We supply test cells to chip makers and need an automatic wafer prober for 200 mm wafers. It presses each chip against the needles of a fixed probe card, which is wired to the customer's tester.

1. Volume: 300 machines a year. This is premium capital equipment: accuracy and uptime come before price.
2. Wafers: SEMI M1, 200 mm, 0.725 mm thick, notched. Open cassettes have 25 slots at 6.35 mm, the first 25.4 mm up. One cassette runs unattended.
3. Reach: at least ±110 mm about the probe centre in both directions, at 150 mm/s or more. Chips must be placed within 5 µm in X, Y and Z.
4. Needle load: up to 500 N, also on chips at the wafer's edge.
5. Wafer temperature: -30 to 125 °C without frost. The chiller is supplied separately. The wafer's back must be insulated from the machine and brought out to a BNC socket.
6. Probe cards: 240 mm across, 3.2 mm thick. The tester's contact ring has a 224 mm flange and spring pins on 150, 166 and 182 mm circles. One operator loads cards at the front, 0.7 to 1.0 m above the floor.
7. Test head: 150 kg, centred over the card. It must move clear under power and return level. 1.1 m of aisle on the left is free for this.
8. Space with the test head down and covers shut: 2,100 mm wide, 1,400 deep, 2,150 high.
9. Mass: at most 1,050 kg without test head and coolant.
10. Control: 6U boards in a 19 inch rack with 20 slots, exchanged from the front.
11. Site: clean room; 220 V, 50/60 Hz on a 10 A circuit; compressed air at 0.5 MPa; house vacuum.
12. Safety: opening the way to the wafer stage or cassette stops motion. An emergency stop is in reach at the front. Loss of air or power must not drop the card.

**Design reasoning**

**What the brief loads and where**

Three loads shape the machine:

- **Needles:** 500 N acts upward on the card and downward on the chuck. At the wafer's edge it also tilts the chuck with 500 N × 0.1 m = 50 N m.
- **Test head:** 150 kg × 9.81 × 0.705 m = 1,040 N m about a hinge at the left. With arms and yoke I estimate 1,480 N m.
- **Heat:** the chuck swings through 155 K while the stage below must hold micrometres.

**Choosing what moves**

| Question | Taken | Also considered | Why it loses |
|---|---|---|---|
| Step from chip to chip | Chuck moves, card stands still | Card and test head move | 150 kg would be accelerated at every step |
| XY drive | Ball screws, 5 mm lead | Linear motors | 150 mm/s needs only 1,800 rpm; motor windings would heat the tables |
| Clearing the test head | 180° hinge at the left | Vertical lift | The head would hang over the operator's hands |
| Loading a card | Tray folds up, then swings in 110° | Straight drawer | Rails beside a 344 mm holder would stand where the chuck works |
| Exchanging wafers | Two forks on a turntable | One fork | The chuck would wait while one wafer returns and the next is fetched |

**A stage that reaches more than the wafer**

X runs from -170 to 210 mm about the probe centre, and Y from -130 to 290. The shortest side gives ±130. The rest is used: the chuck meets the forks at X 204 and parks at the rear while a card swings in.

Each axis has a 400 W servo, a 16 × 5 screw and two size 20 rails. Rated thrust is 2π × 1.27 N m × 0.9 / 5 mm = 1,440 N.

Z has 70.5 mm of travel and touches a full wafer at 69. Its 2 mm lead screw gives 1,980 N. Two rails at a right angle, each with two blocks 60 mm apart, guide the ram. Theta needs only ±5°, because the loader has already turned the notch into place. A tangent screw works on a pin at 100 mm radius, and a 60 N plunger takes out its play.

**Two cameras, one reference**

A camera beside the chuck looks up at the needles; one on a bridge looks down at the wafer. A glass cross slides into the lower camera's focal plane so that the two can be matched. The three focus positions fall at Z 5.0, 6.3 and 67.7, all within the stroke.

**Hot chuck, cool stage**

From the top the stack is a 10 mm aluminium chuck, a 3 mm aluminium nitride insulator, a 600 W foil heater and a brazed coolant sink. Three 28 mm alumina posts carry it. PEEK bushes insulate the chuck's screws, and wave washers let the stack grow.

The posts are stiff but conduct heat. At 125 °C they pass about 25 W/mK × 0.000871 m² × 105 K / 0.028 m = 82 W into the theta plate. Realignment corrects the drift only at intervals. The shift in between is still to be worked out; above 5 µm, the theta plate needs cooling or the posts a smaller section.

**Holding the card from below**

The operator lays the holder on the raised tray at 835 mm. It floats 0.4 mm on its pins, so the clamp ring's lead-in can centre it. The ring turns 15° under twelve fins, then air lifts it: π(166² - 160²) mm² × 0.4 MPa = 2,460 N. Four opening springs take 640 N of that.

A pilot check valve traps the air. If the chamber still leaks, the ring sinks 2 mm onto its ledge with the fins engaged, so the card can't fall. The needles would then be 2 mm low, so a pressure switch makes the control lower Z.

**Turning over 150 kg**

Hung at the height of its mounting slots, the head has its centre 156 mm above the axle. The moment therefore peaks shortly before the head is fully open, at about 1,480 × 0.722 / 0.705 = 1,515 N m. A 1,500 N m gear motor acting directly would fall short. A 34:40 gear pair raises this to 1,720 N m, 13% above the peak. The teeth carry 1,515 N m / 0.1 m = 15.2 kN over a 55 mm face.

When down, three screw feet bear on the head plate with 1,480 / 1.06 = 1.4 kN in all. The yoke rolls ±2° on a pin to level the head, then six screws clamp it.

With the head open, the tipping moment about the hinge feet is roughly 1.4 kN m. The base and columns alone, an estimated 325 kg centred 0.74 m inside those feet, resist with 2.4 kN m.

**Cassette and forks**

The elevator runs from 650 to 950 mm. Slots 1 and 25 meet the load fork at 805 and 653. The forks are 2 mm thick, to pass between wafers. A titanium foil closes their vacuum channel and expands much as the ceramic does.

**Materials and processes at 300 a year**

| Pieces | Material | Process and what it asks |
|---|---|---|
| Base | Iron GJL-300 | Cast deck down around cores, milled; 5 mm stock, ribs, a tunnel for the 19 inch rack |
| Columns, axle stands | Iron GJL-300 | Cast, milled; draft and 3 mm stock |
| X table, Z housing | Aluminium A356 | Cast, milled; the X table from solid would start as a 31 kg block |
| Y table, ram, loader arms | Aluminium 6061-T6 | Milled or turned, anodised |
| Head, roll and yoke plates | Aluminium tooling plate | Milled |
| Chuck top | Aluminium 6061-T6 | Turned, lapped, gold-plated |
| Forks, chuck posts, lift pins | Alumina | Fired, ground |
| Loader and hinge frames | Steel S235 | Tube sawn and welded |
| Hinge arms, head beams | Steel S355 | Plate cut and milled |
| Hinge axle and gears | 42CrMo4 | Turned and ground; hobbed |
| Doors and covers | Steel DC01, 1.52 mm | Laser, bent, painted |
| Loader front, display shells | Polyurethane | Cast in moulds; the volume doesn't carry injection tools |
| Hood | Acrylic, 4 mm | Bent, sides glued on |

Motors, guides, ball screws, bearings, cylinders, valves, cameras, power units, processor and vision boards are bought.

**Order of assembly**

1. Level the base; fit the X axis, then Y, Z, theta and chuck.
2. Fit columns, card changer and camera bridge; lower on the head plate with its clamp.
3. Fit rack, power plate, inner panel, tray and doors.
4. Bolt on loader and hinge.
5. Wire and pipe, then close the rear covers and the outer sides of loader and hinge.

**Check against the brief**

| Target | Verdict |
|---|---|
| Wafers and 25-slot cassette | Met: the elevator serves every slot |
| ±110 mm, 150 mm/s | Met: ±130 at the shortest side, 200 mm/s |
| 5 µm | Missed as drawn: the card rises at least 40 µm at 500 N, and 2.2 K in a screw shifts chips by 5 µm. Z follows a measured curve of rise against load. X and Y need scales of low-expansion glass, whose beds, read heads and cables through the chains are still to be worked out; then to be tested |
| 500 N needle load | Drive force met at 1,980 N; stiffness, above all at the wafer's edge, to be tested, once the chuck's tilt under 50 N m has been worked out through Z's four blocks and the roller ring |
| -30 to 125 °C, no frost | To be tested; designed for -40 to 150 °C with a dry-air purge, whose flow and dew point must first be settled |
| Insulated wafer back | To be tested: one lead runs to a rear BNC socket. The lowered lift pins stand only 0.24 mm clear in the chuck's holes, about as much as the bushes' play. Steel pins could touch there, so they are alumina |
| Card loading height | Met: 835 mm |
| Probe card, contact ring | Met: a 240.4 mm seat takes the 240 × 3.2 mm card, a 225 mm recess the 224 mm flange; the pins' circles are 150, 166 and 182 mm |
| Test head | Drive met on the estimated moment; level return to be tested. The yoke reaches about 930 mm into the aisle, of 1,100 mm free |
| Space | Met: about 1,840 × 1,221 × 1,925 mm, with the display swung fully out |
| Mass | Met on estimate: 870 kg budgeted, about 917 kg from the pieces |
| 6U boards | Met: 20 slots, drawn from the front |
| 10 A circuit, air | Air met, regulated to 0.4 MPa. Current to be tested: 7 A expected, but servos, hinge, heater and supplies all at full load need (3 × 400 + 600 + 240 + 148) W / 220 V = 9.9 A before losses, and too much with them. The hinge's inverter, unseen by the control, therefore keeps the heater off by its own relay while the hinge turns, which leaves at most (2 × 400 + 600 + 240 + 148) W / 220 V = 8.1 A before losses. These and the rectifiers' power factor have yet to be added |
| House vacuum, clean room | Not shown: the machine needs 0.6 bar below atmosphere, and the brief names no clean room class. Both must be asked of the buyer, and particles from belts, chains and screws measured |
| Safety | Missed for the card changer: the raised tray stands out of the front, so it must swing in with the door open, pushing with 3.5 N m / 0.4 m = 9 N at the tray's middle and more nearer the shaft. Door and hood switches act directly on the stepper drives only; X, Y and the air valves stop through the control. A safety relay on these switches and the stop button must stop the servo drives and vent the cylinders; the pilot check valves for both ports of the tray's lift, on the valve manifold, then stop and hold it. With the door open, the swing may get air only while the operator holds two buttons, one for each hand. The relay's circuit, the vent valve and the buttons' places are still to be worked out. Front stop button and the check valves of card clamp and lift are provided; all to be tested |
| Uptime | Not shown: the lives of screws, guides, belts and chain cables are to be calculated, then tested |
| Cost | Not costed |

**Weak spots**

- **Head plate:** beside its 410 mm opening, two strips 180 × 30 mm span 956 mm. At 250 N each they rise FL³/192EI = 0.04 mm with clamped ends, and four times that with free ends. Overdrive is only 0.05 mm, so it is set under load. The test head's feet press the right-hand strip down with 1.4 kN, far more than the needles lift it, so the card's level is checked with the head down. A steel plate would cut this to a third, but adds about 105 kg and nearly uses up the mass limit. This stays open: unless Z's measured curve keeps chips within 5 µm, the plate must get ribs or become steel.
- **Card stiffness:** the card is backed from above only outside a 130 mm circle, so one for 500 N needs its own stiffener. Whether the buyer's cards have one is not yet known and must be asked.
- **Screw growth:** the encoders sit on the motors. Until X and Y have their scales, each kelvin in a screw shifts chips by 2.3 µm across the wafer (11.5 µm/m × 0.2 m).
- **Tray droop:** the raised tray sags an estimated 0.7 mm at the holder's far edge, inside the clamp's 2 mm lift.
- **Swing height:** the yoke's tip passes about 2.1 m as it turns over. The brief gives a height only with the head down, so the buyer has yet to confirm the room above.

The model that follows doesn't yet have the scales of X and Y, nor the safety relay with its vent valve and two buttons. Both hold up its release.

design.py (build123d, millimetres) builds the pieces and their assembly, and ends with product, the parts list, where each made piece names the folder of its shop programs. Its other words: bodies: what moves as one, the first standing still; joins: how the copies of a body hold; joints: a tree, each at 0 in the pose drawn; stops: copies that meet at the end of a range; loops: pins that close a linkage; couples: gears, screws, belts and cables; springs: their two ends; order: each copy with the way it comes from, and how far; show: about six seconds of the product at work; yearly: how many are made in a year; spec: the ratings, loads, sizes and flows of such a product; drives: what moves each axis; tools: tool points with their payload; harnesses: wires and cables with their ends, holds and runs, cut to length. Part 1 of 14:

FILE: design.py
"""Automatic 200 mm wafer prober with card changer, right-hand loader and test head hinge.

x runs right from the probe centre, y back from the front covers, z up from the floor.
Each module lists its sizes, then its pieces, then how they are fitted, in the order of assembly.
"""
import itertools
import math
from collections import defaultdict
from contextlib import contextmanager
from types import SimpleNamespace as Sizes

from build123d import *


# ======================================================================== main sizes
SHEET, BEND_R, FOLD = 1.52, 1.52, 10  # cover sheet, its inside bend radius, its edge fold
GAP = 2  # between doors and covers
PRESS, SNUG = 0.02, 0.006  # interference of dowels and hubs; of ball bearings
STOCK, DRAFT = 3, 1.5  # castings: allowance on machined faces; degrees
BACKLASH = 0.05  # of a gear's tooth, in modules
HALF = 385  # half the width of the stage section
DEPTH = 1150
SKIRT_Z, SEAM_Z, TOP_Z = 58, 408, 938  # lower edge, colour seam and top of the covers
INNER, REAR = HALF - SHEET, DEPTH - SHEET  # inside faces of the side and rear covers
PANEL_Y = 40  # face of the inner panel
PROBE_Y = 480  # centre of the probe card
HEAD_Z = (920, 950)  # head plate
DECK_Z = 415  # top of the base
CHUCK_X, CHUCK_Y, CHUCK_Z = 35, 420, 824  # middle of the chuck's face as it stands
X_ENDS, Y_ENDS = (-170, 210), (350, 770)  # travel of the chuck's centre
Z_STROKE, THETA = 70.5, 5
Z_TOUCH = 69  # a full wafer meets the needles; the rest is for one ground down to 0.15, for 0.5 of overdrive and a margin to the stop
WAFER_D, WAFER_T = 200, 0.725  # SEMI M1

CREAM, BLUE, BLACK = "#ddd5bd paint", "#64788a paint", "black paint"
GREY, SILVER, ANODISED = "#a5a3ab paint", "aluminium", "#23252d anodised aluminium"
CREAM_PLASTIC, BLACK_PLASTIC, STEEL, BRIGHT = "#ddd5bd plastic", "black plastic", "steel", "stainless steel"
IRON, CAST_ALU, ALU, PLATE_ALU = "cast iron GJL-300", "aluminium A356", "aluminium 6061-T6", "aluminium tooling plate"
SHEET_STEEL, SHEET_ALU, MILD, C45 = "steel DC01", "aluminium 5052-H32", "mild steel S235", "steel C45"
STAINLESS, ALUMINA, URETHANE = "stainless steel 304", "ceramic Al2O3", "cast polyurethane"

UP, DOWN, LEFT, RIGHT, FRONT, BACK = (0, 0, 1), (0, 0, -1), (-1, 0, 0), (1, 0, 0), (0, -1, 0), (0, 1, 0)
SIDES, CUT, HOME = (-1, 1), Mode.SUBTRACT, Location()
PLANES = {"x": (Plane.YZ, 1), "y": (Plane.XZ, -1), "z": (Plane.XY, 1)}

# Threads: pitch, clearance hole, counterbore.
G18 = 9.728  # pipe thread G 1/8
THREADS = {2: (0.4, 2.4, 4.4), 2.5: (0.45, 2.9, 5.5), 3: (0.5, 3.4, 6.5), 4: (0.7, 4.5, 8), 5: (0.8, 5.5, 10),
           6: (1, 6.6, 11), 8: (1.25, 9, 14), 10: (1.5, 11, 17.5), 12: (1.75, 13.5, 20), 14: (1, 15.5, 24), 20: (2.5, 22, 33), G18: (0.907, 10, 15)}
# Screw heads: across, high, key.
HEADS = {"Cap": {2: (3.8, 2, 1.5), 2.5: (4.5, 2.5, 2), 3: (5.5, 3, 2.5), 4: (7, 4, 3), 5: (8.5, 5, 4), 6: (10, 6, 5),
                 8: (13, 8, 6), 10: (16, 10, 8), 12: (18, 12, 10)},
         "Button": {2.5: (4.7, 1.3, 1.5), 3: (5.7, 1.65, 2), 4: (7.6, 2.2, 2.5), 5: (9.5, 2.75, 3), 6: (10.5, 3.3, 4)}}
STANDARDS = {"Cap": "ISO4762", "Button": "ISO7380"}


# ======================================================================== features
def span(middle, size):
    return middle - size / 2, middle + size / 2


def mid(ends):
    return (ends[0] + ends[1]) / 2


def inset(ends, by):
    return ends[0] + by, ends[1] - by


def polar(radius, angle, centre=(0, 0)):
    return centre[0] + radius * math.cos(math.radians(angle)), centre[1] + radius * math.sin(math.radians(angle))


def grid(xs, ys, zs):
    """Every point with these coordinates; each is a number or several."""
    xs, ys, zs = ([v] if isinstance(v, (int, float)) else list(v) for v in (xs, ys, zs))
    return [(x, y, z) for x in xs for y in ys for z in zs]


def circle(radius, count, z, start=0):
    return [(*polar(radius, start + 360 * k / count), z) for k in range(count)]


def outline(corners):
    """A face through the corners (u, v) or (u, v, radius)."""
    points, edges, ends = [Vector(*c[:2]) for c in corners], [], []
    for k, corner in enumerate(corners):
        here, radius = points[k], corner[2] if len(corner) > 2 else 0
        back, on = (points[k - 1] - here).normalized(), (points[(k + 1) % len(points)] - here).normalized()
        half = math.radians(back.get_angle(on)) / 2
        ends.append([here + way * (radius / math.tan(half)) for way in (back, on)])
        if radius:
            crown = here + (back + on).normalized() * (radius / math.sin(half) - radius)
            edges.append(Edge.make_three_point_arc(ends[-1][0], crown, ends[-1][1]))
    edges += [Edge.make_line(a[1], b[0]) for a, b in zip(ends, ends[1:] + ends[:1]) if (a[1] - b[0]).length > 1e-6]
    face = Face(Wire(edges))
    return face if face.normal_at().Z > 0 else -face


def rectangle(u, v, r=0):
    return [(u[0], v[0], r), (u[1], v[0], r), (u[1], v[1], r), (u[0], v[1], r)]


def prism(axis, sketch, ends, mode=Mode.ADD):
    """Extrudes a sketch, or an outline's corners, between two places on an axis. The sketch has the other two axes."""
    plane, sign = PLANES[axis]
    sketch = outline(sketch) if isinstance(sketch, list) else sketch
    solid = extrude(plane.offset(sign * min(ends)) * sketch, abs(ends[1] - ends[0]), dir=plane.z_dir * sign, mode=Mode.PRIVATE)
    if mode != Mode.PRIVATE:
        add(solid, mode=mode)
    return solid


def pad(x, y, z, r=0, axis="z", mode=Mode.ADD):
    """A block between these ends, with its edges along the axis rounded."""
    ends = {"x": sorted(x), "y": sorted(y), "z": sorted(z)}
    along = ends.pop(axis)
    return prism(axis, rectangle(*ends.values(), r), along, mode)


def pocket(x, y, z, r=0, axis="z"):
    pad(x, y, z, r, axis, CUT)


def boss(d, ends, at=((0, 0),), axis="z", mode=Mode.ADD):
    prism(axis, Sketch([round_face(d, p[:2]) for p in at]), ends, mode)


def bore(d, ends, at=((0, 0),), axis="z"):
    boss(d, ends, at, axis, CUT)


def ring(outside, inside, ends, at=((0, 0),), axis="z"):
    boss(outside, ends, at, axis)
    bore(inside, ends, at, axis)


def turned(profile, mode=Mode.ADD):
    """Revolves the corners (radius, z) about z."""
    add(revolve(Plane.XZ * outline(profile), Axis.Z, mode=Mode.PRIVATE), mode=mode)


def drafted(axis, corners, ends, angle=DRAFT, crown=0, mode=Mode.ADD):
    """A cast feature: the outline at ends[0], narrowing toward ends[1], where its edges are rounded by crown."""
    plane, sign = PLANES[axis]
    face = plane.offset(sign * ends[0]) * outline(corners)
    way = plane.z_dir * math.copysign(1, sign * (ends[1] - ends[0]))
    solid = extrude(face, abs(ends[1] - ends[0]), dir=way, mode=Mode.PRIVATE).solid()
    solid = solid.draft([side for side in solid.faces() if abs(side.normal_at().dot(way)) < 0.5], Plane(face.center(), z_dir=way), angle)
    if crown:
        solid = solid.fillet(crown, solid.faces().sort_by(Axis((0, 0, 0), way))[-1].edges())
    add(solid, mode=mode)


def cast_boss(d, ends, at):
    """Drafted bosses along x that flare into their wall, d across at their ends[1]."""
    high, way, root = abs(ends[1] - ends[0]), (math.copysign(1, ends[1] - ends[0]), 0, 0), d / 2 + abs(ends[1] - ends[0]) / 6
    section = outline([(0, -1), (root + 4, -1), (root, 3), (d / 2, high), (0, high)])
    cone = revolve(Plane.XZ * section, Axis.Z, mode=Mode.PRIVATE)
    add([Plane((ends[0], y, z), z_dir=way) * cone for y, z in at])


def rounded(sketch, radius, where):
    """The sketch with those of its corners rounded whose (u, v) pass the test."""
    return sketch.face().fillet_2d(radius, [v for v in sketch.face().vertices() if where(v.X, v.Y)])


def round_face(d, at=(0, 0)):
    return Pos(*at) * Face(Wire.make_circle(d / 2))


def oblong(at, long, wide, angle=0):
    """An oblong with round ends."""
    return Pos(*at) * Rot(0, 0, angle) * outline(rectangle(span(0, long), span(0, wide), wide / 2))


def both_sides(corners):
    """Half an outline and its mirror image in u."""
    return corners + [(-u, *rest) for u, *rest in corners[::-1]]


def folded(axis, path, ends, t=SHEET, r=BEND_R, mode=Mode.ADD):
    """Sheet bent along a path, which is the face on the outside of the first bend. A corner may give its own inside radius."""
    points, insides = [Vector(*p[:2]) for p in path], [(*p, r)[2] for p in path]
    ways = [(b - a).normalized() for a, b in zip(points, points[1:])]
    turns = [math.copysign(1, a.cross(b).Z) for a, b in zip(ways, ways[1:])]
    normals = [Vector(-w.Y, w.X) * turns[0] for w in ways]
    near, far = [], []
    for point, inside, a, b, turn in zip(points, insides, normals[:1] + normals, normals + normals[-1:], [0, *turns, 0]):
        other = point + (a + b) * (t / (1 + a.dot(b)))
        radii = (0, 0) if not turn else (inside + t, inside) if turn == turns[0] else (inside, inside + t)
        near.append((point.X, point.Y, radii[0]))
        far.append((other.X, other.Y, radii[1]))
    prism(axis, near + far[::-1], ends, mode)


def pan(axis, face, inward, u, v, folds=(FOLD,) * 4, lips=(0,) * 4, t=SHEET):
    """A sheet panel square to the axis. folds: the flanges' depths at u[0], u[1], v[0], v[1]; lips: their returns."""
    names, bend = [a for a in "xyz" if a != axis], BEND_R + t
    flat = [(e[0] + bend * bool(folds[2 * k]), e[1] - bend * bool(folds[2 * k + 1])) for k, e in enumerate((u, v))]
    prism(axis, rectangle(*flat), (face, face + inward * t))
    for k, (depth, lip) in enumerate(zip(folds, lips)):
        if depth:
            edge, back = (u, v)[k // 2][k % 2], -SIDES[k % 2]
            path = [(edge + back * 2 * bend, face), (edge, face), (edge, face + inward * depth)]
            path += [(edge + back * lip, face + inward * depth)] * bool(lip)
            folded(names[1 - k // 2], [p if names[k // 2] < axis else p[::-1] for p in path], flat[1 - k // 2], t)
            closing = [end + side * (BEND_R - 0.2) * bool(other) for end, side, other in zip(flat[1 - k // 2], SIDES, folds[2 - k // 2 * 2:])]
            pad(**{axis: (face + inward * bend, face + inward * (depth - bend * bool(lip))), names[k // 2]: (edge, edge + back * t), names[1 - k // 2]: closing})


def box_tube(side, wall, length):
    pad(span(0, side), span(0, side), (0, length), 1.5 * wall)
    pocket(span(0, side - 2 * wall), span(0, side - 2 * wall), (0, length), wall / 2)


def polygon(across_flats, count, r=0):
    return [(*polar(across_flats / 2 / math.cos(math.pi / count), (k + 0.5) * 360 / count), r) for k in range(count)]


def gear(module, teeth, first=0):
    """The section of a hobbed 20 degree involute spur gear with a tooth at the angle first."""
    pitch, pressure, nose = module * teeth / 2, math.radians(20), 0.2 * module  # nose: the radius at the hob's tips
    base, tip, sunk = pitch * math.cos(pressure), pitch + module, 1.25 * module - nose
    land = (math.pi / 4 + BACKLASH / 2) * module - sunk * math.tan(pressure) - nose / math.cos(pressure)
    involute = lambda r: math.degrees(math.tan(a := math.acos(min(base / r, 1))) - a)
    half = lambda r: 90 / teeth - math.degrees(BACKLASH / 2 * module / pitch) + involute(pitch) - involute(r)
    foot, edges = [], []
    for angle in map(math.radians, (90, 60, 40, 28, 20)):  # the curve that the hob's nose leaves
        x, y = sunk / math.tan(angle) + nose * math.cos(angle), pitch - sunk - nose * math.sin(angle)
        foot.append((math.hypot(x, y), 180 / teeth - math.degrees(math.atan2(x, y) - (sunk / math.tan(angle) - land) / pitch)))
    flank = foot[-1:] + [(r, half(r)) for r in (foot[-1][0] + (tip - foot[-1][0]) * share for share in (0.12, 0.35, 0.65, 1))]
    for k in range(teeth):
        at = lambda r, a: Vector(*polar(r, first + 360 * k / teeth + a))
        edges += [Edge.make_spline([at(r, side * a) for r, a in curve]) for side in SIDES for curve in (foot, flank)]
        for (r, a), middle in ((flank[-1], 0), (foot[0], 180 / teeth)):
            edges.append(Edge.make_three_point_arc(at(r, a), at(r, middle), at(r, 2 * middle - a)))
    face = Face(Wire(edges))
    return face if face.normal_at().Z > 0 else -face


# ======================================================================== parts list and fitting
PIECES, ORIGINS, FRAMES, FITTED_IN = {}, {}, {}, {}
PLACES, HOLES, RECESSES, BODIES = defaultdict(list), defaultdict(set), defaultdict(set), defaultdict(list, frame=[])
JOINS, JOINTS, STOPS, LOOPS, COUPLES, DRIVES, SPRINGS, TOOLS, HARNESSES, ORDER = ([] for _ in range(10))
NOW = Sizes(body="frame", steps=ORDER)


def made(name, material, finish, **more):
    PIECES[name] = {"folder": name.lower().replace(" ", "_"), "material": material, "finish": finish, **more}
    return lambda function: function


def bought(name, sold_as, finish=None, grams=None, **more):
    PIECES[name] = {"bought": sold_as, **({"finish": finish, "grams": grams} if finish else {}), **more}
    return lambda function: function


def thread(male, d, pitch, start, end):
    return {"male": male, "d": d, "pitch": pitch, "from": list(start), "to": list(end)}


def frame(origin, z=UP, x=None):
    return Plane(origin, x_dir=x or (BACK if z[0] else RIGHT), z_dir=z).location


def point(place, p=(0, 0, 0)):
    return tuple(round(v, 4) + 0.0 for v in (place * Pos(*p)).position)


def heading(place, way=UP):
    return tuple(round(v, 6) + 0.0 for v in (place * Pos(*way)).position - place.position)


def piece_of(copy):
    return copy.rpartition("-")[0]


@contextmanager
def datum(name):
    """A piece's features are given in its module's frame and built about its own origin; its screw holes, sockets and tie slots come last."""
    with Locations(-Vector(ORIGINS[name])):
        yield
    for d in sorted({hole[0] for hole in HOLES[name]}):
        add([Solid.make_cylinder(d / 2, depth, Plane(start, z_dir=way)) for size, start, way, depth, _ in sorted(HOLES[name]) if size == d], mode=CUT)
    if RECESSES[name]:
        add([Plane(at, x_dir=row, z_dir=out) * pad(span(0, long), span(0, wide), (-deep, 0), 1, mode=Mode.PRIVATE)
             for at, out, row, long, wide, deep in sorted(RECESSES[name])], mode=CUT)


@contextmanager
def body(name):
    before, NOW.body = NOW.body, name
    yield
    NOW.body = before


@contextmanager
def group(name, way=UP, travel=100, **how):
    """What is built aside first, and then fitted as one."""
    before, NOW.steps = NOW.steps, []
    yield
    before += [{"group": name, "steps": NOW.steps}, {"put": ["@" + name], **({} if "path" in how else {"from": way, "travel": travel}), **how}]
    NOW.steps = before


def put(name, place=HOME, origin=(0, 0, 0), way=None, travel=60, on=None, too=False, **how):
    """Fits a copy whose own origin lies at origin in the frame place. It comes from way, or with the last one (too)."""
    ORIGINS.setdefault(name, origin)
    PLACES[name].append(place * Pos(*ORIGINS[name]))
    copy = f"{name}-{len(PLACES[name])}"
    FRAMES[copy], FITTED_IN[copy] = place, NOW.steps
    BODIES[on or NOW.body].append(copy)
    if too:
        NOW.steps[-1]["put"].append(copy)
    else:
        NOW.steps.append({"put": [copy], **(how or ({"from": way or heading(place), "travel": travel} if NOW.steps else {}))})
    return copy


def hole(copy, seat, d, start, depth, tapped=False):
    """Lists a hole of that copy's piece, down the axis of a screw's seat."""
    name = piece_of(copy)
    own = (FRAMES[copy] * Pos(*ORIGINS[name])).inverse() * seat
    entry = (d, point(own, (0, 0, -start)), heading(own, DOWN), round(depth, 3), tapped)
    if tapped and "bought" in PIECES[name] and entry not in HOLES[name]:
        PIECES[name].setdefault("threads", []).append(thread(False, d, THREADS[d][0], entry[1], point(own, (0, 0, -start - depth))))
    HOLES[name].add(entry)


def recess(copy, seat, long, wide, deep):
    """Lists a socket or slot of that copy's piece, long along the seat's x."""
    own = (FRAMES[copy] * Pos(*ORIGINS[piece_of(copy)])).inverse() * seat
    RECESSES[piece_of(copy)].add((point(own), heading(own), heading(own, RIGHT), long, wide, deep))


def tap(copy, seat, d, depth):
    hole(copy, seat, d, 0, depth, tapped=True)
    return seat


def screw_sizes(name):
    return (name.split()[0], *(float(v) for v in name.split(" M")[1].split("x")))


def screws(size, through, into, points, way, grip, sunk=0, place=None, deep=None, travel=None, singly=False, wider=0, **how):
    """Screws that point along way, with their holes. points lie on the tapped face, in the frame of the first piece
    that they pass; the heads bear grip above it, in counterbores sunk deep; deep: the thread's depth; wider: more room than ISO 273 medium."""
    name, through = size.replace(" ", " screw "), [through] if isinstance(through, str) else through
    kind, d, length = screw_sizes(name)
    pitch, clear, counterbore = THREADS[d]
    bought(name, f"{STANDARDS[kind]} {size.split()[1]}")
    fitted = []
    for p in points:
        seat = (place or FRAMES[through[0]]) * frame(p, tuple(-v for v in way)) * Pos(0, 0, grip)
        fitted.append(put(name, seat, travel=travel or length + sunk + 2, too=bool(fitted) and not singly, **how))
        for copy in through:
            hole(copy, seat, clear + wider, 0, grip)
        if sunk:
            hole(through[0], seat, counterbore + wider, -sunk, sunk)
        hole(into, seat, d, grip, deep or math.ceil(length - grip + 3.2 * pitch), tapped=True)
    return fitted


def join(kind, first, *others):
    JOINS.extend([first, other, kind] for other in others)
    return first


def joint(name, kind, on, moves, at, axis, ends=None, stops=(), **more):
    JOINTS.append({"name": name, "type": kind, "on": on, "moves": moves, "at": at, "axis": axis, **({"range": ends} if ends else {}), **more})
    STOPS.extend({"joint": name, "at": end, "between": pair} for end, pair in zip(ends or (), stops))


def drive(name, by, rated, peak, speed, brake=False):
    DRIVES.append({"joint": name, "by": by, "rated": round(rated, 2), "peak": round(peak, 2), "speed": speed, "brake": brake})


def copies(name, piece):
    return [place * piece for place in PLACES[name]]


# ======================================================================== catalogue parts
AIR, VACUUM = 0.4, -0.6  # N/mm2; bar
SCREW_EFFICIENCY = 0.9
# Linear guides: rail width, height, hole pitch; block width, length, top, underside, holes along and across.
GUIDES = {20: Sizes(w=20, h=16.5, pitch=80, screw="Cap M5x20", grip=8, wide=63, long=79, top=30, under=4.6, holes=(40, 53)),
          15: Sizes(w=15, h=10, pitch=40, screw="Cap M3x12", grip=5.5, wide=32, long=43, top=16, under=4, holes=(20, 25)),
          12: Sizes(w=12, h=8, pitch=50, screw="Cap M3x10", grip=3.5, wide=27, long=35, top=13, under=3, holes=(15, 20))}
# Motor faces by frame size: pilot, square of the holes.
MOTORS = {60: Sizes(pilot=50, holes=49.5), 56: Sizes(pilot=38.1, holes=47.14), 42: Sizes(pilot=22, holes=31), 28: Sizes(pilot=22, holes=23)}
# Ball nuts by screw diameter: body, whole length, flange, its thickness, hole circle.
NUTS = {16: Sizes(d=28, long=42, flange=48, thick=10, circle=38), 12: Sizes(d=20, long=28, flange=37, thick=5, circle=29),
        8: Sizes(d=14, long=20, flange=27, thick=4, circle=21)}
# Compact air cylinders by bore: body square, length without stroke, rod, square of the holes.
CYLINDERS = {6: Sizes(side=9, dead=22, rod=4, holes=0), 12: Sizes(side=25, dead=20, rod=6, holes=15.5), 16: Sizes(side=22, dead=34, rod=8, holes=0),
             20: Sizes(side=36, dead=30, rod=10, holes=25.5), 25: Sizes(side=40, dead=32, rod=12, holes=28)}
PISTON, SHAFT_FLAT = 6, 0.5
SWITCHED_BORE = 12  # from this bore up, reed switches report both ends of the stroke
BEARINGS = {626: (6, 19, 6), 6000: (10, 26, 8), 6004: (20, 42, 12), 6210: (50, 90, 20)}  # bore, outside, width
ROLLER_RING = Sizes(bore=55, split=85, outside=120, wide=15, inner_circle=65, outer_circle=105, seat=2, screws=4)
COLLAR = 4  # stop collars of the ball screw actuators
# The ball screw drive of X, Y and elevator: z runs along the screw from the bracket's face, y away from the mounting face.
FEED = Sizes(d=16, lead=5, high=33, table=70, wide=60, bracket=70, wall=17, motor_wall=10, floor=14, flange=10, bumper=8, tail=20, motor=105)
FEED_FREE = FEED.flange + FEED.bumper  # where the nut's travel starts
BUMPER_RING = (28, FEED.d + 2)
NUT_BLOCK = Sizes(long=NUTS[16].long - NUTS[16].thick, wide=56, holes=(40, 18))
SUPPORT_SEAT = 36
CIRCLIPS = {10: (9.6, 1, 1.8), 48: (45.5, 1.75, 5)}  # DIN 471 by shaft: groove, thickness, width
SENSOR = Sizes(x=(-4, 21), wide=8, high=7, tail=3.5, screw=12, gap=1.5)  # x runs from its sensing spot
# Push-in fittings: thread and its length, body across and high, hose, bore.
AIR_FITTING = Sizes(thread=5, long=3.5, body=8.6, high=13, hose=4, bore=2.2)
COOLANT_FITTING = Sizes(thread=G18, long=5, body=14, high=21, hose=8, bore=6)
CHAIN_END = Sizes(x=(-28, 15), plate=6, cheek=3, screws_x=-8, combs=(-37, -76), raised=2)  # x runs from the last link's joint toward the bend
LANE = 18  # from bundle to bundle in a chain
HOSE_GRIP = Sizes(x=(-12, 0), high=8, lug=(5.3, 8))  # fixed end of a chain for one hose: its lug's underside, and how far aside the screw stands
TIE_SLOT = Sizes(long=7, wide=3, apart=10, drilled=5)


def make_screw(name):
    kind, d, length = screw_sizes(name)
    across, high, key = HEADS[kind][d]
    tip = min(0.12 * d, 0.6)
    crown = [(across / 2, 0.9 * high), (0.45 * across, high)] if kind == "Cap" else [(across / 2, 0.15 * high), (0.4 * across, 0.7 * high, high), (0.62 * key, high)]
    with BuildPart() as p:
        turned([(0, -length), (d / 2 - tip, -length), (d / 2, tip - length), (d / 2, 0), (across / 2, 0), *crown, (0, high)])
        prism("z", polygon(key, 6), (0.45 * high, high), CUT)
    return p.part


def make_dowel(name):
    d, length = (float(v) for v in name.split()[1].split("x"))
    with BuildPart() as p:
        boss(d, (0, length))
        chamfer(p.edges().filter_by(GeomType.CIRCLE), d / 10)
    return p.part


def dowel(size, place, into, **how):
    bought(f"Dowel {size}", f"ISO2338 {size}")
    return join("press", put(f"Dowel {size}", place, **{"travel": 25, **how}), into)


def locating_dowel(size, seat, into, depth, **how):
    """A dowel pressed so deep into the face at seat, with its reamed hole."""
    hole(into, seat, float(size.split("x")[0]) - PRESS, 0, depth + 1)
    return dowel(size, seat * Pos(0, 0, -depth), into, **how)


def make_set_screw(name):
    _, d, length = screw_sizes(name)
    with BuildPart() as p:
        turned([(0, -length), (0.38 * d, -length), (d / 2, 0.12 * d - length), (d / 2, 0), (0, 0)])
        prism("z", polygon(d / 2, 6), (-0.45 * d, 0), CUT)
    return p.part


def set_screw(size, place, into, radii, travel=12):
    """place lies on the shaft's axis and points outward; radii: where the tip bears, and the outside of the hub."""
    name = f"Set screw {size}"
    _, d, length = screw_sizes(name)
    bought(name, f"ISO4026 {size}")
    tap(into, place * Pos(0, 0, radii[1]), d, radii[1] - max(radii[0] - d / 2, 0))
    return put(name, place * Pos(0, 0, radii[0] + length), travel=travel)


def make_o_ring(name):
    inside, cord = (float(v) for v in name.split()[1].split("x"))
    with BuildPart() as p:
        Torus((inside + cord) / 2, cord / 2)
    return p.part


def make_key(name):
    wide, high, long = (float(v) for v in name.split()[1].split("x"))
    with BuildPart() as p:
        prism("x", oblong((0, 0), long, wide, 90), (0, high))
        chamfer(p.edges().filter_by(Axis.X, reverse=True), KEY.corner)
    return p.part


def make_circlip(name):
    groove, thick, wide = CIRCLIPS[int(name.split()[1])]
    eyes = grid(groove / 2 + 0.7 * wide, span(0, 2.2 * wide), 0)
    with BuildPart() as p:
        boss(groove + 1.6 * wide, (0, thick), [(-0.2 * wide, 0)])
        ring(1.7 * wide, 0.6 * wide, (0, thick), eyes)
        bore(groove, (0, thick))
        pocket((0, groove), span(0, 0.6 * wide), (0, thick))
    return p.part


def circlip(shaft, place):
    bought(f"Circlip {shaft}", f"circlip DIN 471 {shaft} x {CIRCLIPS[shaft][1]}", "blackened steel", round(shaft ** 2 / 290, 1), material="spring steel", flexible=True)
    return put(f"Circlip {shaft}", place, travel=15)


def clip_groove(shaft, r, z):
    """The corners of a circlip's groove in a turned profile that rises in z."""
    groove, thick, _ = CIRCLIPS[shaft]
    return [(r, z), (groove / 2, z), (groove / 2, z + thick + 0.1), (r, z + thick + 0.1)]


@bought("Limit sensor", "flat inductive proximity sensor 8 x 7 x 25, 24 V 0.4 W", BLACK_PLASTIC, 4, material="PBT-GF30")
def make_limit_sensor():
    s = SENSOR
    with BuildPart() as p, datum("Limit sensor"):
        pad(s.x, span(0, s.wide), (0, s.high), 1)
        pocket(span(s.screw, 8), span(0, s.wide), (s.tail, s.high))
    return p.part


LIMITS = defaultdict(list)  # the limit and home sensors of each axis


def limit_sensor(axis, place, on, deep=None):
    LIMITS[axis].append(put("Limit sensor", place, travel=12))
    screws("Cap M3x10", LIMITS[axis][-1], on, [(SENSOR.screw, 0, 0)], DOWN, SENSOR.tail, deep=deep)


def push_in(f, elbow):
    """A fitting whose sealing face lies on z = 0; the hose leaves along z, or along x from a swivel elbow."""
    level, mouth = f.high - f.body / 2 - 0.2, 1.8 * f.body
    with BuildPart() as p:
        boss(f.thread, (-f.long, 0))
        prism("z", Rot(0, 0, 30) * outline(polygon(f.body, 6, 0.5)), (0, 3))
        boss(f.body - 0.2, (3, f.high))
        if elbow:
            boss(f.body - 0.6, (0, mouth), [(0, level)], "x")
            bore(f.bore - 0.2, (0, mouth), [(0, level)], "x")
            bore(f.hose, (0.6 * f.body, mouth), [(0, level)], "x")
        else:
            bore(f.hose, (3, f.high))
        bore(f.bore, (-f.long, level + f.bore / 2))
    return p.part


def stud(f):
    return [thread(True, f.thread, THREADS[f.thread][0], (0, 0, 0), (0, 0, -f.long))]


@bought("Air elbow", "push-in swivel elbow M5 with sealing ring, for hose 4", "nickel", 5, material="brass C360", threads=stud(AIR_FITTING))
def make_air_elbow():
    return push_in(AIR_FITTING, True)


@bought("Air nipple", "push-in fitting M5 with sealing ring, for hose 4", "nickel", 4, material="brass C360", threads=stud(AIR_FITTING))
def make_air_nipple():
    return push_in(AIR_FITTING, False)


@bought("Hot elbow", "compression elbow M5 with PTFE sealing ring, -60 to 200 C, for hose 4", BRIGHT, 6, material="stainless steel 316", threads=stud(AIR_FITTING))
def make_hot_elbow():
    return push_in(AIR_FITTING, True)


@bought("Coolant elbow", "compression elbow G 1/8 with PTFE sealing ring, -60 to 200 C, for hose 8", BRIGHT, 28, material="stainless steel 316", threads=stud(COOLANT_FITTING))
def make_coolant_elbow():
    return push_in(COOLANT_FITTING, True)


def fitting(name, place, into, depth=6, on=None):
    return put(name, tap(into, place, PIECES[name]["threads"][0]["d"], depth), travel=12, on=on)


def chain_sizes(inner, r, pitch, travel, at):
    """An energy chain, fixed at mid travel, whose moving end stands at from there toward the bend."""
    wall = round(inner[1] / 6, 1)
    return Sizes(inner=inner, wall=wall, wide=inner[0] + 2 * wall + 2, high=inner[1] + 2 * wall, r=r, pitch=pitch, at=at,
                 bend=travel / 4 + at / 2 + 20, top=2 * r + inner[1] + 2 * wall, sold=f"energy chain {inner[0]} x {inner[1]}, radius {r}, travel {travel}, with end brackets")


def lanes(c):
    count = max(round(c.inner[0] / LANE), 1)
    return [(k - (count - 1) / 2) * LANE for k in range(count)]


def tie_comb(c, x, z):
    """An end bracket's tail, with two slots for each bundle's tie."""
    pad((x - 8, CHAIN_END.x[0] + 3), span(0, c.wide), z)
    with Locations([(x, y) for lane in lanes(c) for y in span(lane, TIE_SLOT.apart)]):
        pocket(span(0, TIE_SLOT.long), span(0, TIE_SLOT.wide), z)


def chain_links(name, c):
    """The links and the fixed end bracket, which lies on z = 0."""
    half_turn = math.pi * c.r
    with BuildPart() as p, datum(name):
        band = lambda h: [(0, c.high / 2 - h), (c.bend + c.r + h, c.high / 2 - h, c.r + h), (c.bend + c.r + h, c.top - c.high / 2 + h, c.r + h), (c.at, c.top - c.high / 2 + h)]
        prism("y", band(c.high / 2) + band(-c.high / 2)[::-1], span(0, c.wide))
        prism("y", band(c.inner[1] / 2) + band(-c.inner[1] / 2)[::-1], span(0, c.inner[0]), CUT)
        joints = []
        for run in range(c.pitch, int(2 * c.bend + half_turn - c.at - c.pitch / 2), c.pitch):
            turn = min(max(run - c.bend, 0), half_turn)
            joints.append(Pos(c.bend, 0, c.top / 2) * Rot(0, -math.degrees(turn / c.r), 0) * Pos(run - c.bend - turn, 0, -c.r))
        with Locations(joints):
            pocket(span(0, 0.6 * c.pitch), span(0, c.inner[0]), span(0, c.high + 4))
            prism("y", [(0, c.high / 6), (2, c.high / 2 + 1), (-2, c.high / 2 + 1)], span(0, c.wide), CUT)
        if c.inner[0] < 2 * AIR_FITTING.hose:
            pad(HOSE_GRIP.x, span(0, c.wide), (0, HOSE_GRIP.high))
            pad(HOSE_GRIP.x, (-HOSE_GRIP.lug[1] - 3, 0), (HOSE_GRIP.lug[0], HOSE_GRIP.high))
            bore(AIR_FITTING.hose, HOSE_GRIP.x, [(0, c.high / 2)], "x")
        else:
            e = CHAIN_END
            pad((e.x[0], 0), span(0, c.wide), (0, c.wall))
            pad((e.x[0], e.x[0] + 3), span(0, c.wide), (0, e.raised + c.wall))
            tie_comb(c, e.combs[0], (e.raised, e.raised + c.wall))
    return p.part


def chain_end(name, c):
    """The moving end bracket, whose cheeks snap over the last link."""
    e = CHAIN_END
    with BuildPart() as p, datum(name):
        pad(e.x, span(0, c.wide + 2 * e.cheek), (-0.8 * c.high, e.plate))
        pocket(e.x, span(0, c.wide + 0.1), (-c.high, 0.05))
        tie_comb(c, e.combs[1], (0.05, e.plate / 2))
    return p.part


def energy_chain(name, c, place, bed, moving, way=None):
    """Screws the fixed end to its bed; returns the moving end."""
    links = put(f"{name} chain", place, way=way, travel=40)
    end = put(f"{name} chain end", place * Pos(c.at, 0, c.top), on=moving, too=True)
    screws("Button M4x10", links, bed, chain_screws(c, 0), DOWN, c.wall)
    return end


def chain_screws(c, z):
    x = CHAIN_END.screws_x
    return grid(x, span(0, c.inner[0] - 12), z) if c.inner[0] > 25 else grid((x, x - 12), 0, z)


def make_bearing_ring(name):
    _, number, which = name.split()
    inside, outside, wide = BEARINGS[int(number)]
    split = inside + 0.32 * (outside - inside)
    with BuildPart() as p:
        ring(*((split, inside) if which == "inner" else (outside, split + 0.1)), (0, wide))
    return p.part


def bearing(number, place, turning, way=None, travel=30):
    """A ball bearing; returns its outer and inner ring."""
    for which in ("outer", "inner"):
        bought(f"Bearing {number} {which}", f"BEARING {number}")
    return put(f"Bearing {number} outer", place, way=way, travel=travel), put(f"Bearing {number} inner", place, on=turning, too=True)


def rail(name, size, length):
    g = GUIDES[size]
    with BuildPart() as p, datum(name):
        pad(span(0, length), span(0, g.w), (0, g.h))
        bore(g.h / 4, span(0, length), [(side * g.w / 2, 0.7 * g.h) for side in SIDES], "x")
    return p.part


def guide_block(name, size):
    g = GUIDES[size]
    with BuildPart() as p, datum(name):
        pad(span(0, 0.75 * g.long), span(0, g.wide), (g.under, g.top))
        pad(span(0, g.long), span(0, 2 * g.w), (g.under, g.top - 1))  # end caps with wipers
        pocket(span(0, g.long), span(0, g.w + 0.1), (0, g.h + 0.05))
        boss(g.h / 4 - 0.1, span(0, g.long), [(side * g.w / 2, 0.7 * g.h) for side in SIDES], "x")
        if size > 15:  # grease nipple; the small blocks have an oil hole
            boss(7, (g.long / 2, g.long / 2 + 4), [(0, g.top - 6)], "x")
            boss(5, (g.long / 2, g.long / 2 + 9), [(0, g.top - 6)], "x")
        else:
            bore(1.5, (g.long / 2 - 3, g.long / 2), [(0, g.top - 3)], "x")
    return p.part


def guide(name, size, length, place, into, blocks, moving, pitch=None):
    """Screws a rail down along the frame's x, and runs its blocks on from that end, their grease nipples outward."""
    g = GUIDES[size]
    pitch = pitch or g.pitch
    count = int((length - 10) // pitch) + 1
    track = put(f"{name} rail", place, travel=30)
    screws(g.screw, track, into, grid([(k - (count - 1) / 2) * pitch for k in range(count)], 0, 0), DOWN, g.grip, g.h - g.grip)
    return [put(f"{name} block", place * Pos(x, 0, 0) * Rot(0, 0, 180 * (x < max(blocks))), way=heading(place, RIGHT), travel=(length + g.long) / 2 - x + 12, on=moving)
            for x in blocks]


def onto_blocks(size, screw, carried, blocks, grip, sunk=0):
    g = GUIDES[size]
    for block in blocks:
        screws(screw, carried, block, grid(span(0, g.holes[0]), span(0, g.holes[1]), g.top), DOWN, grip, sunk, FRAMES[block], deep=0.4 * g.top)


def motor_case(name, size, length, shaft):
    """The face lies at z = 0. The larger frames have a flange with through holes, the smaller a tapped face."""
    corner = 14 if size > 42 else 4
    a, b = size / 2, size / 2 - corner
    with BuildPart() as p, datum(name):
        prism("z", [(a, -b), (a, b), (b, a), (-b, a), (-a, b), (-a, -b), (-b, -a), (b, -a)], (-length, -6))
        if size > 42:
            bore(12, (-length, -6), grid(span(0, MOTORS[size].holes), span(0, MOTORS[size].holes), 0))
        pad(span(0, size), span(0, size), (-6, 0), 3)
        boss(MOTORS[size].pilot - 0.05, (0, 2))
        bore(shaft + 0.1, (-20, 2))
    return p.part


def motor_shaft(name, d, length, flat=0):
    with BuildPart() as p, datum(name):
        boss(d, (-19.9, length))
        chamfer(p.edges().sort_by(Axis.Z)[-1], 0.4)
        if flat:
            pocket((d / 2 - SHAFT_FLAT, d), span(0, d), (length - flat, length))
    return p.part


def motor(name, place, turning, travel=45):
    return [put(f"{name} motor", place, way=heading(place, DOWN), travel=travel), put(f"{name} motor shaft", place, on=turning, too=True)]


def motor_screws(case, size, mount, screw, grip=6, sunk=0, deep=None):
    holes = grid(span(0, MOTORS[size].holes), span(0, MOTORS[size].holes), 0)
    if size > 42:
        screws(screw, case, mount, holes, UP, grip, deep=deep)
    else:
        screws(screw, mount, case, holes, DOWN, grip, sunk, FRAMES[case])


def ball_nut(name, d):
    """The flange stands on z = 0."""
    n = NUTS[d]
    with BuildPart() as p, datum(name):
        boss(n.flange, (0, n.thick))
        pad(span(0, n.flange), span(0, 0.84 * n.flange), (0, n.thick), mode=Mode.INTERSECT)
        ring(n.d - 0.04, d + 0.1, (0, n.long))
    return p.part


def actuator_screw(d, start, travel, journal=0):
    """The ball screw that is a stepping actuator's own shaft, with a stop collar at each end of the nut's travel."""
    end = start + travel + NUTS[d].long
    with BuildPart() as p:
        boss(d, (-19.9, end))
        boss(d + 4, (start - COLLAR, start))
        boss(d + 4, (end, end + COLLAR))
        if journal:
            boss(BEARINGS[626][0] + SNUG, (end, end + COLLAR + journal))
    return p.part


def actuator(name, place, nut_at, moving, travel, turn=0):
    """A ball screw stepping actuator; returns its case, screw and nut."""
    return (put(f"{name} motor", place, way=heading(place, DOWN), travel=travel), put(f"{name} screw", place, on=f"{name.lower()} screw", too=True),
            put(f"{name} nut", place * Pos(0, 0, nut_at) * Rot(0, 0, turn), on=moving, too=True))


def screw_turns(name, slide, on, screw, nut, lead):
    place = FRAMES[screw]
    joint(name, "hinge", on, name, point(place), heading(place))
    COUPLES.append({"follows": name, "drive": slide, "ratio": -360 / lead, "between": [screw, nut], "unit": True})


def thrust(newton_metres, lead):
    return round(2000 * math.pi * newton_metres * SCREW_EFFICIENCY / lead, -1)


def push(bore_d):
    return math.floor(AIR * math.pi * bore_d ** 2 / 4)


def cylinder_ports(bore_d, stroke):
    """The size of a cylinder's two throttle elbows, and their centres: the rear one, then the front one."""
    c, elbow = CYLINDERS[bore_d], min(8, 0.6 * bore_d)
    ends = inset((-c.dead - stroke, 0), (c.dead - PISTON) / 2 - 1)
    return elbow, [(c.side / 2 + 0.7 * elbow, y, z) for y, z in zip(span(0, elbow + 0.6), ends)]


def switch_lead(bore_d, ports=0):
    """Where the strip with a cylinder's two end switches lies, beside its elbows."""
    side, elbow = CYLINDERS[bore_d].side, cylinder_ports(bore_d, 0)[0]
    return point(Rot(0, 0, ports), (side / 2 + 2.5, max(side / 2 - 2.5, elbow + 3), 0))[:2]


def cylinder_case(name, bore_d, stroke, ports, hoses):
    """The front face lies at z = 0. Its two throttle elbows stand at the angle ports, their hoses toward that end of z."""
    c, (elbow, centres) = CYLINDERS[bore_d], cylinder_ports(bore_d, stroke)
    cap = (c.dead - PISTON) / 2
    room = (cap - c.dead - stroke, -cap)
    with BuildPart() as p, datum(name):
        pad(span(0, c.side), span(0, c.side), (-c.dead - stroke, 0), c.side / 10)
        with Locations(Rot(0, 0, ports)):
            for x, y, z in centres:
                boss(elbow, (c.side / 2, x + 0.55 * elbow), [(y, z)], "x")
                boss(0.9 * elbow, (z, z + hoses * 0.7 * elbow), [(x, y)])
                bore(min(AIR_FITTING.hose, 0.6 * elbow), (z - hoses, z + hoses * elbow), [(x, y)])
                bore(1.5, (0, x), [(y, z)], "x")
            if bore_d >= SWITCHED_BORE:
                pad((c.side / 2 - 2, switch_lead(bore_d)[0] + 2), span(switch_lead(bore_d)[1], 4.4), [z for _, _, z in centres])
        bore(bore_d, room)
        bore(0.87 * bore_d, inset(room, -2))
        bore(c.rod + 0.1, (-cap, 0))
    return p.part


def cylinder_rod(name, bore_d, stroke, out):
    """Drawn in, it stands out by out."""
    c = CYLINDERS[bore_d]
    back = -(c.dead + PISTON) / 2 - stroke
    with BuildPart() as p, datum(name):
        boss(bore_d - 0.1, (back, back + PISTON))
        boss(c.rod, (back, out))
    return p.part


def cylinder(name, place, moving, way=None, travel=40):
    return [put(f"{name} cylinder", place, way=way or heading(place, DOWN), travel=travel), put(f"{name} rod", place, on=moving, too=True)]


ROLLER_RING_SOLD = "crossed roller bearing 55 x 120 x 15 with mounting holes"


@bought("Roller ring outer", ROLLER_RING_SOLD, STEEL, 640)
def make_roller_ring_outer():
    r = ROLLER_RING
    with BuildPart() as p, datum("Roller ring outer"):
        ring(r.outside, r.split + 0.1, (0, r.wide))
        turned([(r.split / 2, 3.4), (r.split / 2 + 4.1, r.wide / 2), (r.split / 2, r.wide - 3.4)], CUT)
    return p.part


@bought("Roller ring inner", ROLLER_RING_SOLD, STEEL, 360)
def make_roller_ring_inner():
    r = ROLLER_RING
    with BuildPart() as p, datum("Roller ring inner"):
        turned([(r.bore / 2, 0), (r.split / 2, 0), (r.split / 2, 3.5), (r.split / 2 + 4, r.wide / 2), (r.split / 2, r.wide - 3.5), (r.split / 2, r.wide), (r.bore / 2, r.wide)])
    return p.part


def ring_seat(top, thick):
    """The recess that centres a roller ring's outer ring and clears its inner one."""
    r = ROLLER_RING
    bore(r.outside + 0.04, (top - r.seat, top))
    bore(r.split + 4, (top - r.seat - 1, top))
    bore(r.bore, (top - thick, top))


def roller_ring(place, into, turning, thick):
    outer, inner = put("Roller ring outer", place), put("Roller ring inner", place, on=turning, too=True)
    screws("Cap M5x16", outer, into, circle(ROLLER_RING.outer_circle / 2, ROLLER_RING.screws, 0, 22.5), DOWN, 9, 6, deep=thick - ROLLER_RING.seat)
    return inner


@made("Screw bracket", ALU, ANODISED)
def make_screw_bracket():
    f = FEED
    with BuildPart() as p, datum("Screw bracket"):
        pad(span(0, f.wide), (-f.high, f.wide / 2), (-f.bracket, 0))
        pocket(span(0, f.wide), (f.floor - f.high, f.wide), (f.motor_wall - f.bracket, -f.wall))
        bore(SUPPORT_SEAT, (-f.wall, 0))
        bore(MOTORS[60].pilot, (-f.bracket, 3 - f.bracket))
        bore(SUPPORT_SEAT + 1, (-f.bracket, f.motor_wall - f.bracket))
    return p.part


SUPPORT_SOLD = "flanged support unit 12, angular contact bearing pair with lock nut"
LOCK_THREAD = ((0, 0, -18), (0, 0, -26))


@bought("Support unit", SUPPORT_SOLD, "blackened steel", 200)
def make_support_unit():
    with BuildPart() as p, datum("Support unit"):
        pad(span(0, 44), span(0, 44), (0, FEED.flange), 6)
        boss(SUPPORT_SEAT - 0.04, (-FEED.wall, 0))
        bore(19.1, (-FEED.wall, FEED.flange))
        bore(22.1, (5, FEED.flange))
    return p.part


@bought("Support race", SUPPORT_SOLD, STEEL, 50, threads=[thread(False, 12, 1, *LOCK_THREAD)])
def make_support_race():
    with BuildPart() as p:
        boss(22, (5.05, FEED.flange - 0.5))
        boss(22, (-26, -FEED.wall - 0.05))
        ring(19, 12, (-26, FEED.flange - 0.5))
    return p.part


@bought("Coupling", "clamping disc coupling 10 x 14, 30 across, with its clamp screws", SILVER, 60)
def make_coupling():
    with BuildPart() as p:
        ring(30, 10, (-56, -28))
        bore(14, (-56, -41))
        turned(rectangle((12, 15), (-43, -41)), CUT)
        pocket(span(0, 1), (0, 15), (-56, -28))
        heads = [(10.5, z) for z in (-50, -34)]
        bore(6.5, (-15, -5), heads, "x")
        boss(5.5, (-8, -5), heads, "x")
        boss(3, (-5, 5), heads, "x")
    return p.part


@made("Bumper", "rubber PU", "black rubber")
def make_bumper():
    with BuildPart() as p:
        ring(*BUMPER_RING, (0, FEED.bumper))
    return p.part


@made("Tail block", ALU, ANODISED)
def make_tail_block():
    f, (_, seat, wide) = FEED, BEARINGS[6000]
    with BuildPart() as p, datum("Tail block"):
        pad(span(0, f.wide), (-f.high, 20), (0, f.tail))
        bore(18, (0, f.tail))
        bore(seat, (f.tail - wide - 3, f.tail))  # the bearing floats in it as the screw grows warm
    return p.part


@made("Nut block", ALU, ANODISED)
def make_nut_block():
    with BuildPart() as p, datum("Nut block"):
        pad(span(0, NUT_BLOCK.wide), (SENSOR.high + SENSOR.gap - FEED.high, FEED.table - FEED.high), (0, NUT_BLOCK.long))
        bore(NUTS[16].d, (0, NUT_BLOCK.long))
    return p.part


def feed_tail(travel):
    return FEED_FREE + travel + NUTS[16].long + FEED.bumper


def feed_screw(travel):
    inside, _, wide = BEARINGS[6000]
    clip, r = feed_tail(travel) + FEED.tail - 2, (inside + SNUG) / 2
    with BuildPart() as p:
        turned([(0, -41), (5, -41), (5, -27), (6, -27), (6, FEED.flange - 0.5), (FEED.d / 2, FEED.flange - 0.5), (FEED.d / 2, clip - wide),
                (r, clip - wide), *clip_groove(inside, r, clip), (r, clip + 2.5), (r - 0.5, clip + 3), (0, clip + 3)])
    return p.part


def feed_drive(name, place, travel, at, into, moving, by="Servo"):
    """Builds a ball screw drive on the bench and screws it down; the nut stands at along its travel.
    Returns the motor, the nut block, and the pairs that stop it at the motor's end and at the tail."""
    f, turning, fixed = FEED, f"{name.lower()} screw", NOW.body
    back, tail, nut_z = heading(place, DOWN), feed_tail(travel), FEED_FREE + at
    for z, way in ((FEED_FREE + 3, UP), (FEED_FREE + travel + NUT_BLOCK.long - 3, DOWN)):  # the nut block covers them 3 before the bumpers
        limit_sensor(name, place * frame((-22, -f.high, z), BACK, way), into)
    with group(f"{name.lower()} drive", heading(place, BACK), 80):
        bracket = put("Screw bracket", place)
        unit, _ = put("Support unit", place), put("Support race", place, on=turning, too=True)
        screws("Cap M4x16", unit, bracket, circle(22, 4, 0, 45), DOWN, 6, 4)
        near = join("glue", put("Bumper", place * Pos(0, 0, f.flange)), unit)
        with group(f"{name.lower()} nut", heading(place), 60):
            screw = put(f"{name} screw", place, on=turning)
            with body(moving):
                nut = put(f"{name} nut", place * frame((0, 0, nut_z + NUTS[16].long), DOWN), too=True)
                block = put("Nut block", place * Pos(0, 0, nut_z), way=back, travel=nut_z + 80)
                screws("Cap M5x20", nut, block, circle(NUTS[16].circle / 2, 4, NUTS[16].thick, 45), UP, NUTS[16].thick)
        coupling = join("clamp", put("Coupling", place, way=back, on=turning), screw)
        case, shaft = motor(by, place * Pos(0, 0, -f.bracket), turning)
        join("clamp", coupling, shaft)
        motor_screws(case, 60, bracket, "Cap M5x16")
        far = put("Bumper", place * Pos(0, 0, tail - f.bumper))
        end = join("glue", put("Tail block", place * Pos(0, 0, tail)), far)
        _, inner = bearing(6000, place * Pos(0, 0, tail + f.tail - BEARINGS[6000][2] - 2), turning)
        join("press", inner, screw)
        with body(turning):
            circlip(BEARINGS[6000][0], place * Pos(0, 0, tail + f.tail - 2))
    screws("Cap M6x25", bracket, into, grid(span(0, 44), -f.high, (-50, -27)), FRONT, f.floor)
    screws("Cap M6x25", end, into, grid(span(0, 44), -f.high, f.tail / 2), FRONT, 14, f.high + 6)
    screw_turns(turning, f"{name.lower()} axis", fixed, screw, nut, f.lead)
    return [case, shaft], block, ([nut, near], [nut, far])


def onto_nut_block(table, block, thick):
    holes = grid(span(0, NUT_BLOCK.holes[0]), FEED.table - FEED.high, span(NUT_BLOCK.long / 2, NUT_BLOCK.holes[1]))
    screws("Cap M6x25", table, block, holes, FRONT, min(thick, 12), max(thick - 12, 0), FRAMES[block])


FOOT_SEAT = 70  # underside of the frames
FOOT_STUD = (FOOT_SEAT, 125)


@bought("Levelling foot", "levelling foot M20 x 100, 90 across, with lock nut", BRIGHT, 850, threads=[thread(True, 20, 2.5, (0, 0, FOOT_STUD[0]), (0, 0, FOOT_STUD[1]))])
def make_levelling_foot():
    with BuildPart() as p:
        turned([(0, 0), (45, 0), (45, 10), (18, 22), (10, 22), (10, FOOT_STUD[1] - 1.5), (8.5, FOOT_STUD[1]), (0, FOOT_STUD[1])])
        prism("z", polygon(30, 6), (22, 36))
        prism("z", polygon(30, 6), (FOOT_SEAT - 10, FOOT_SEAT))
    return p.part


def foot(x, y, into, thick):
    tap(into, frame((x, y, FOOT_SEAT), DOWN), 20, thick)
    return put("Levelling foot", Pos(x, y, 0), way=DOWN, travel=70)


# ======================================================================== base and XY stage
POST = Sizes(side=50.8, wall=3)  # the two tubes behind the front corners
POST_X, POST_Y = INNER - POST.side / 2, (PANEL_Y + SHEET, PANEL_Y + SHEET + POST.side)
BASE = Sizes(x=span(0, 744), y=(222, REAR), z=(FOOT_SEAT, DECK_Z), deck=20, pads=4, wall=16, rib=14, cross_ribs=(560, 900), boss=35, stock=5)
RACK_X, RACK_Z = -45, 245  # middle of the card rack
TUNNEL_X, TUNNEL_Z = span(RACK_X, 446), span(RACK_Z, 274)

BASE_FEET = grid(span(0, 660), (300, 1100), 0)
SIDE_BOSS_Y, SIDE_BOSS_Z = (260, 1100), (125, 360)  # cover seats
TIE_Y, TIE_Z = (420, 760), 88  # pads for loader and hinge frames
STAGE_RAIL, RAIL_SEAT, SHOULDER = 640, 40, 3  # rail length; height of its seat, and of the edge that the first rail is set against
X_RAILS_Y, X_SCREW_Y, X_BLOCKS = span(mid(Y_ENDS), 360), 470, span(0, 160)
Y_RAILS_X, Y_SCREW_X, Y_BLOCKS = span(0, 250), -62, span(0, 130)
X_TABLE = Sizes(x=span(0, 280), y=span(mid(Y_ENDS), 650), z=(DECK_Z + FEED.table, DECK_Z + FEED.table + 20), pads=3)
Y_TABLE = Sizes(x=span(0, 320), y=span(0, 220), z=(X_TABLE.z[1] + FEED.table, X_TABLE.z[1] + FEED.table + 20))
X_TRAVEL, Y_TRAVEL = X_ENDS[1] - X_ENDS[0], Y_ENDS[1] - Y_ENDS[0]
NUT_TO_BRACKET = FEED_FREE + NUT_BLOCK.long / 2
X_NUT_OFFSET = -55  # keeps the X motor inside the covers
SERVO_TORQUE = (1.27, 3.8)  # rated and peak, N m
SADDLE, CHUCK = Pos(CHUCK_X, 0, 0), Pos(CHUCK_X, CHUCK_Y, 0)
X_CHAIN_AT, Y_CHAIN_AT = (55, 1015), (-186, 90)  # the chains' moving ends, from the chuck's centre along their own axis
X_CHAIN = chain_sizes((57, 21), 63, 33, X_TRAVEL, CHUCK_X - mid(X_ENDS))
Y_CHAIN = chain_sizes((35, 21), 63, 33, Y_TRAVEL, mid(Y_ENDS) - CHUCK_Y)
BRACKET_T = 3.04  # sheet of the chain brackets
SADDLE_TIES = (-132, 547)  # x and z of the ledge on the X table to which the X chain's bundles are tied
DECK_UNDER, DECK_CAST = DECK_Z - BASE.deck, DECK_Z - BASE.pads
BAYS_X = [(BASE.x[0] + BASE.wall, TUNNEL_X[0] - BASE.rib - 4), inset(TUNNEL_X, -4), (TUNNEL_X[1] + BASE.rib + 4, BASE.x[1] - BASE.wall)]
BAYS_Y = [(BASE.y[0] + BASE.wall + 4, BASE.cross_ribs[0] - BASE.rib), (BASE.cross_ribs[0], BASE.cross_ribs[1] - BASE.wall - 2), (BASE.cross_ribs[1], REAR - BASE.wall - 2)]
DECK_WAYS = [(span(x, 60), span(1095, 50)) for x in span(0, 490)] + [((-150, 0), (985, 1100)), (span(315, 50), span(610, 70))]  # cables rise to the stage
RIB_WAYS = Sizes(x=((-255, -155), (-115, -5), (25, 140), (215, 340)), y=((425, 525), (650, 790)), top=102)  # they pass under the ribs
FLOOR = Sizes(x=inset(BASE.x, 1), y=inset(BASE.y, 1), screws_y=(380, 720, 1020))
RING_TERMINAL = 0.8
FAN = Sizes(side=92, deep=25, holes=82.5)
RACK_FANS = grid(span(RACK_X - 40, 200), 312, FOOT_SEAT)
X_SEAT_X, SCREW_PAD = span(mid(X_ENDS), STAGE_RAIL + 14), ((-292, 272), span(X_SCREW_Y, 74))
WIDE, LONG, TALL = inset(BASE.x, -40), (0, DEPTH + 60), (0, DECK_Z + 60)
# The base's machined faces: the way each looks, and the room that its cutter clears.
BASE_FACES = [
    (FRONT, WIDE, (0, POST_Y[1]), TALL), (FRONT, WIDE, (0, BASE.y[0]), (0, DECK_UNDER)), (BACK, WIDE, (REAR, LONG[1]), TALL), (DOWN, WIDE, LONG, (0, BASE.z[0])),
    *((UP, WIDE, y, (DECK_Z, TALL[1])) for y in ((0, 260), inset(SCREW_PAD[1], -20), (970, LONG[1]))),
    (UP, WIDE, span(X_RAILS_Y[0], 80), (DECK_Z + RAIL_SEAT + SHOULDER, TALL[1])),
    *((UP, WIDE, y, (DECK_Z + RAIL_SEAT, TALL[1])) for y in ((X_RAILS_Y[0] - GUIDES[20].w / 2, X_RAILS_Y[0] + 50), span(X_RAILS_Y[1], 80))),
    *(((side, 0, 0), sorted((side * x, side * WIDE[1])), span(y, 60), span(z, 60))
      for side in SIDES for x, y, z in grid(INNER, SIDE_BOSS_Y, SIDE_BOSS_Z) + grid(HALF + 5, TIE_Y, TIE_Z))]


def base_outside():
    """The raw casting without its rooms. It is poured deck down and parts at the deck's underside; cores form its four sides."""
    b, s = BASE, BASE.stock
    front, rear = POST_Y[1] - s, REAR + s
    with BuildPart() as p:
        pad(WIDE, LONG, (0, DECK_CAST))
        seats = [(inset(b.x, -20), (front - 20, 200)), (*SCREW_PAD, 8), ((40, 274), span(X_CHAIN_AT[1], 70), 8)]
        seats += [(sorted((side * 286, side * (b.x[1] + 20))), (REAR - 106, rear + 20), 4) for side in SIDES]
        for seat in seats:  # front columns, ball screw, chain, rear columns
            drafted("z", rectangle(*seat), (DECK_CAST, DECK_Z + s), 3)
        for y in X_RAILS_Y:
            drafted("z", rectangle(X_SEAT_X, span(y, 42), 10), (DECK_CAST, DECK_Z + RAIL_SEAT + SHOULDER + s), 3)
        deck = p.faces().filter_by_position(Axis.Z, *span(DECK_CAST, 0.02))[0]
        fillet([edge for foot in deck.inner_wires() for edge in foot.edges()], 4)
        prism("x", [(b.y[0] - s, b.z[0] - s), (rear, b.z[0] - s), (rear, DECK_UNDER), (rear - 2.5, TALL[1]), (front + 2.5, TALL[1]),
                    (front, DECK_UNDER), (b.y[0] - s, DECK_UNDER, 6)], b.x, Mode.INTERSECT)
        for side in SIDES:
            cast_boss(26, (side * b.x[1], side * (INNER + s)), [(y, z) for y in SIDE_BOSS_Y for z in SIDE_BOSS_Z])
            cast_boss(26, (side * b.x[1], side * (HALF + 5 + s)), [(y, TIE_Z) for y in TIE_Y])
    return p.part
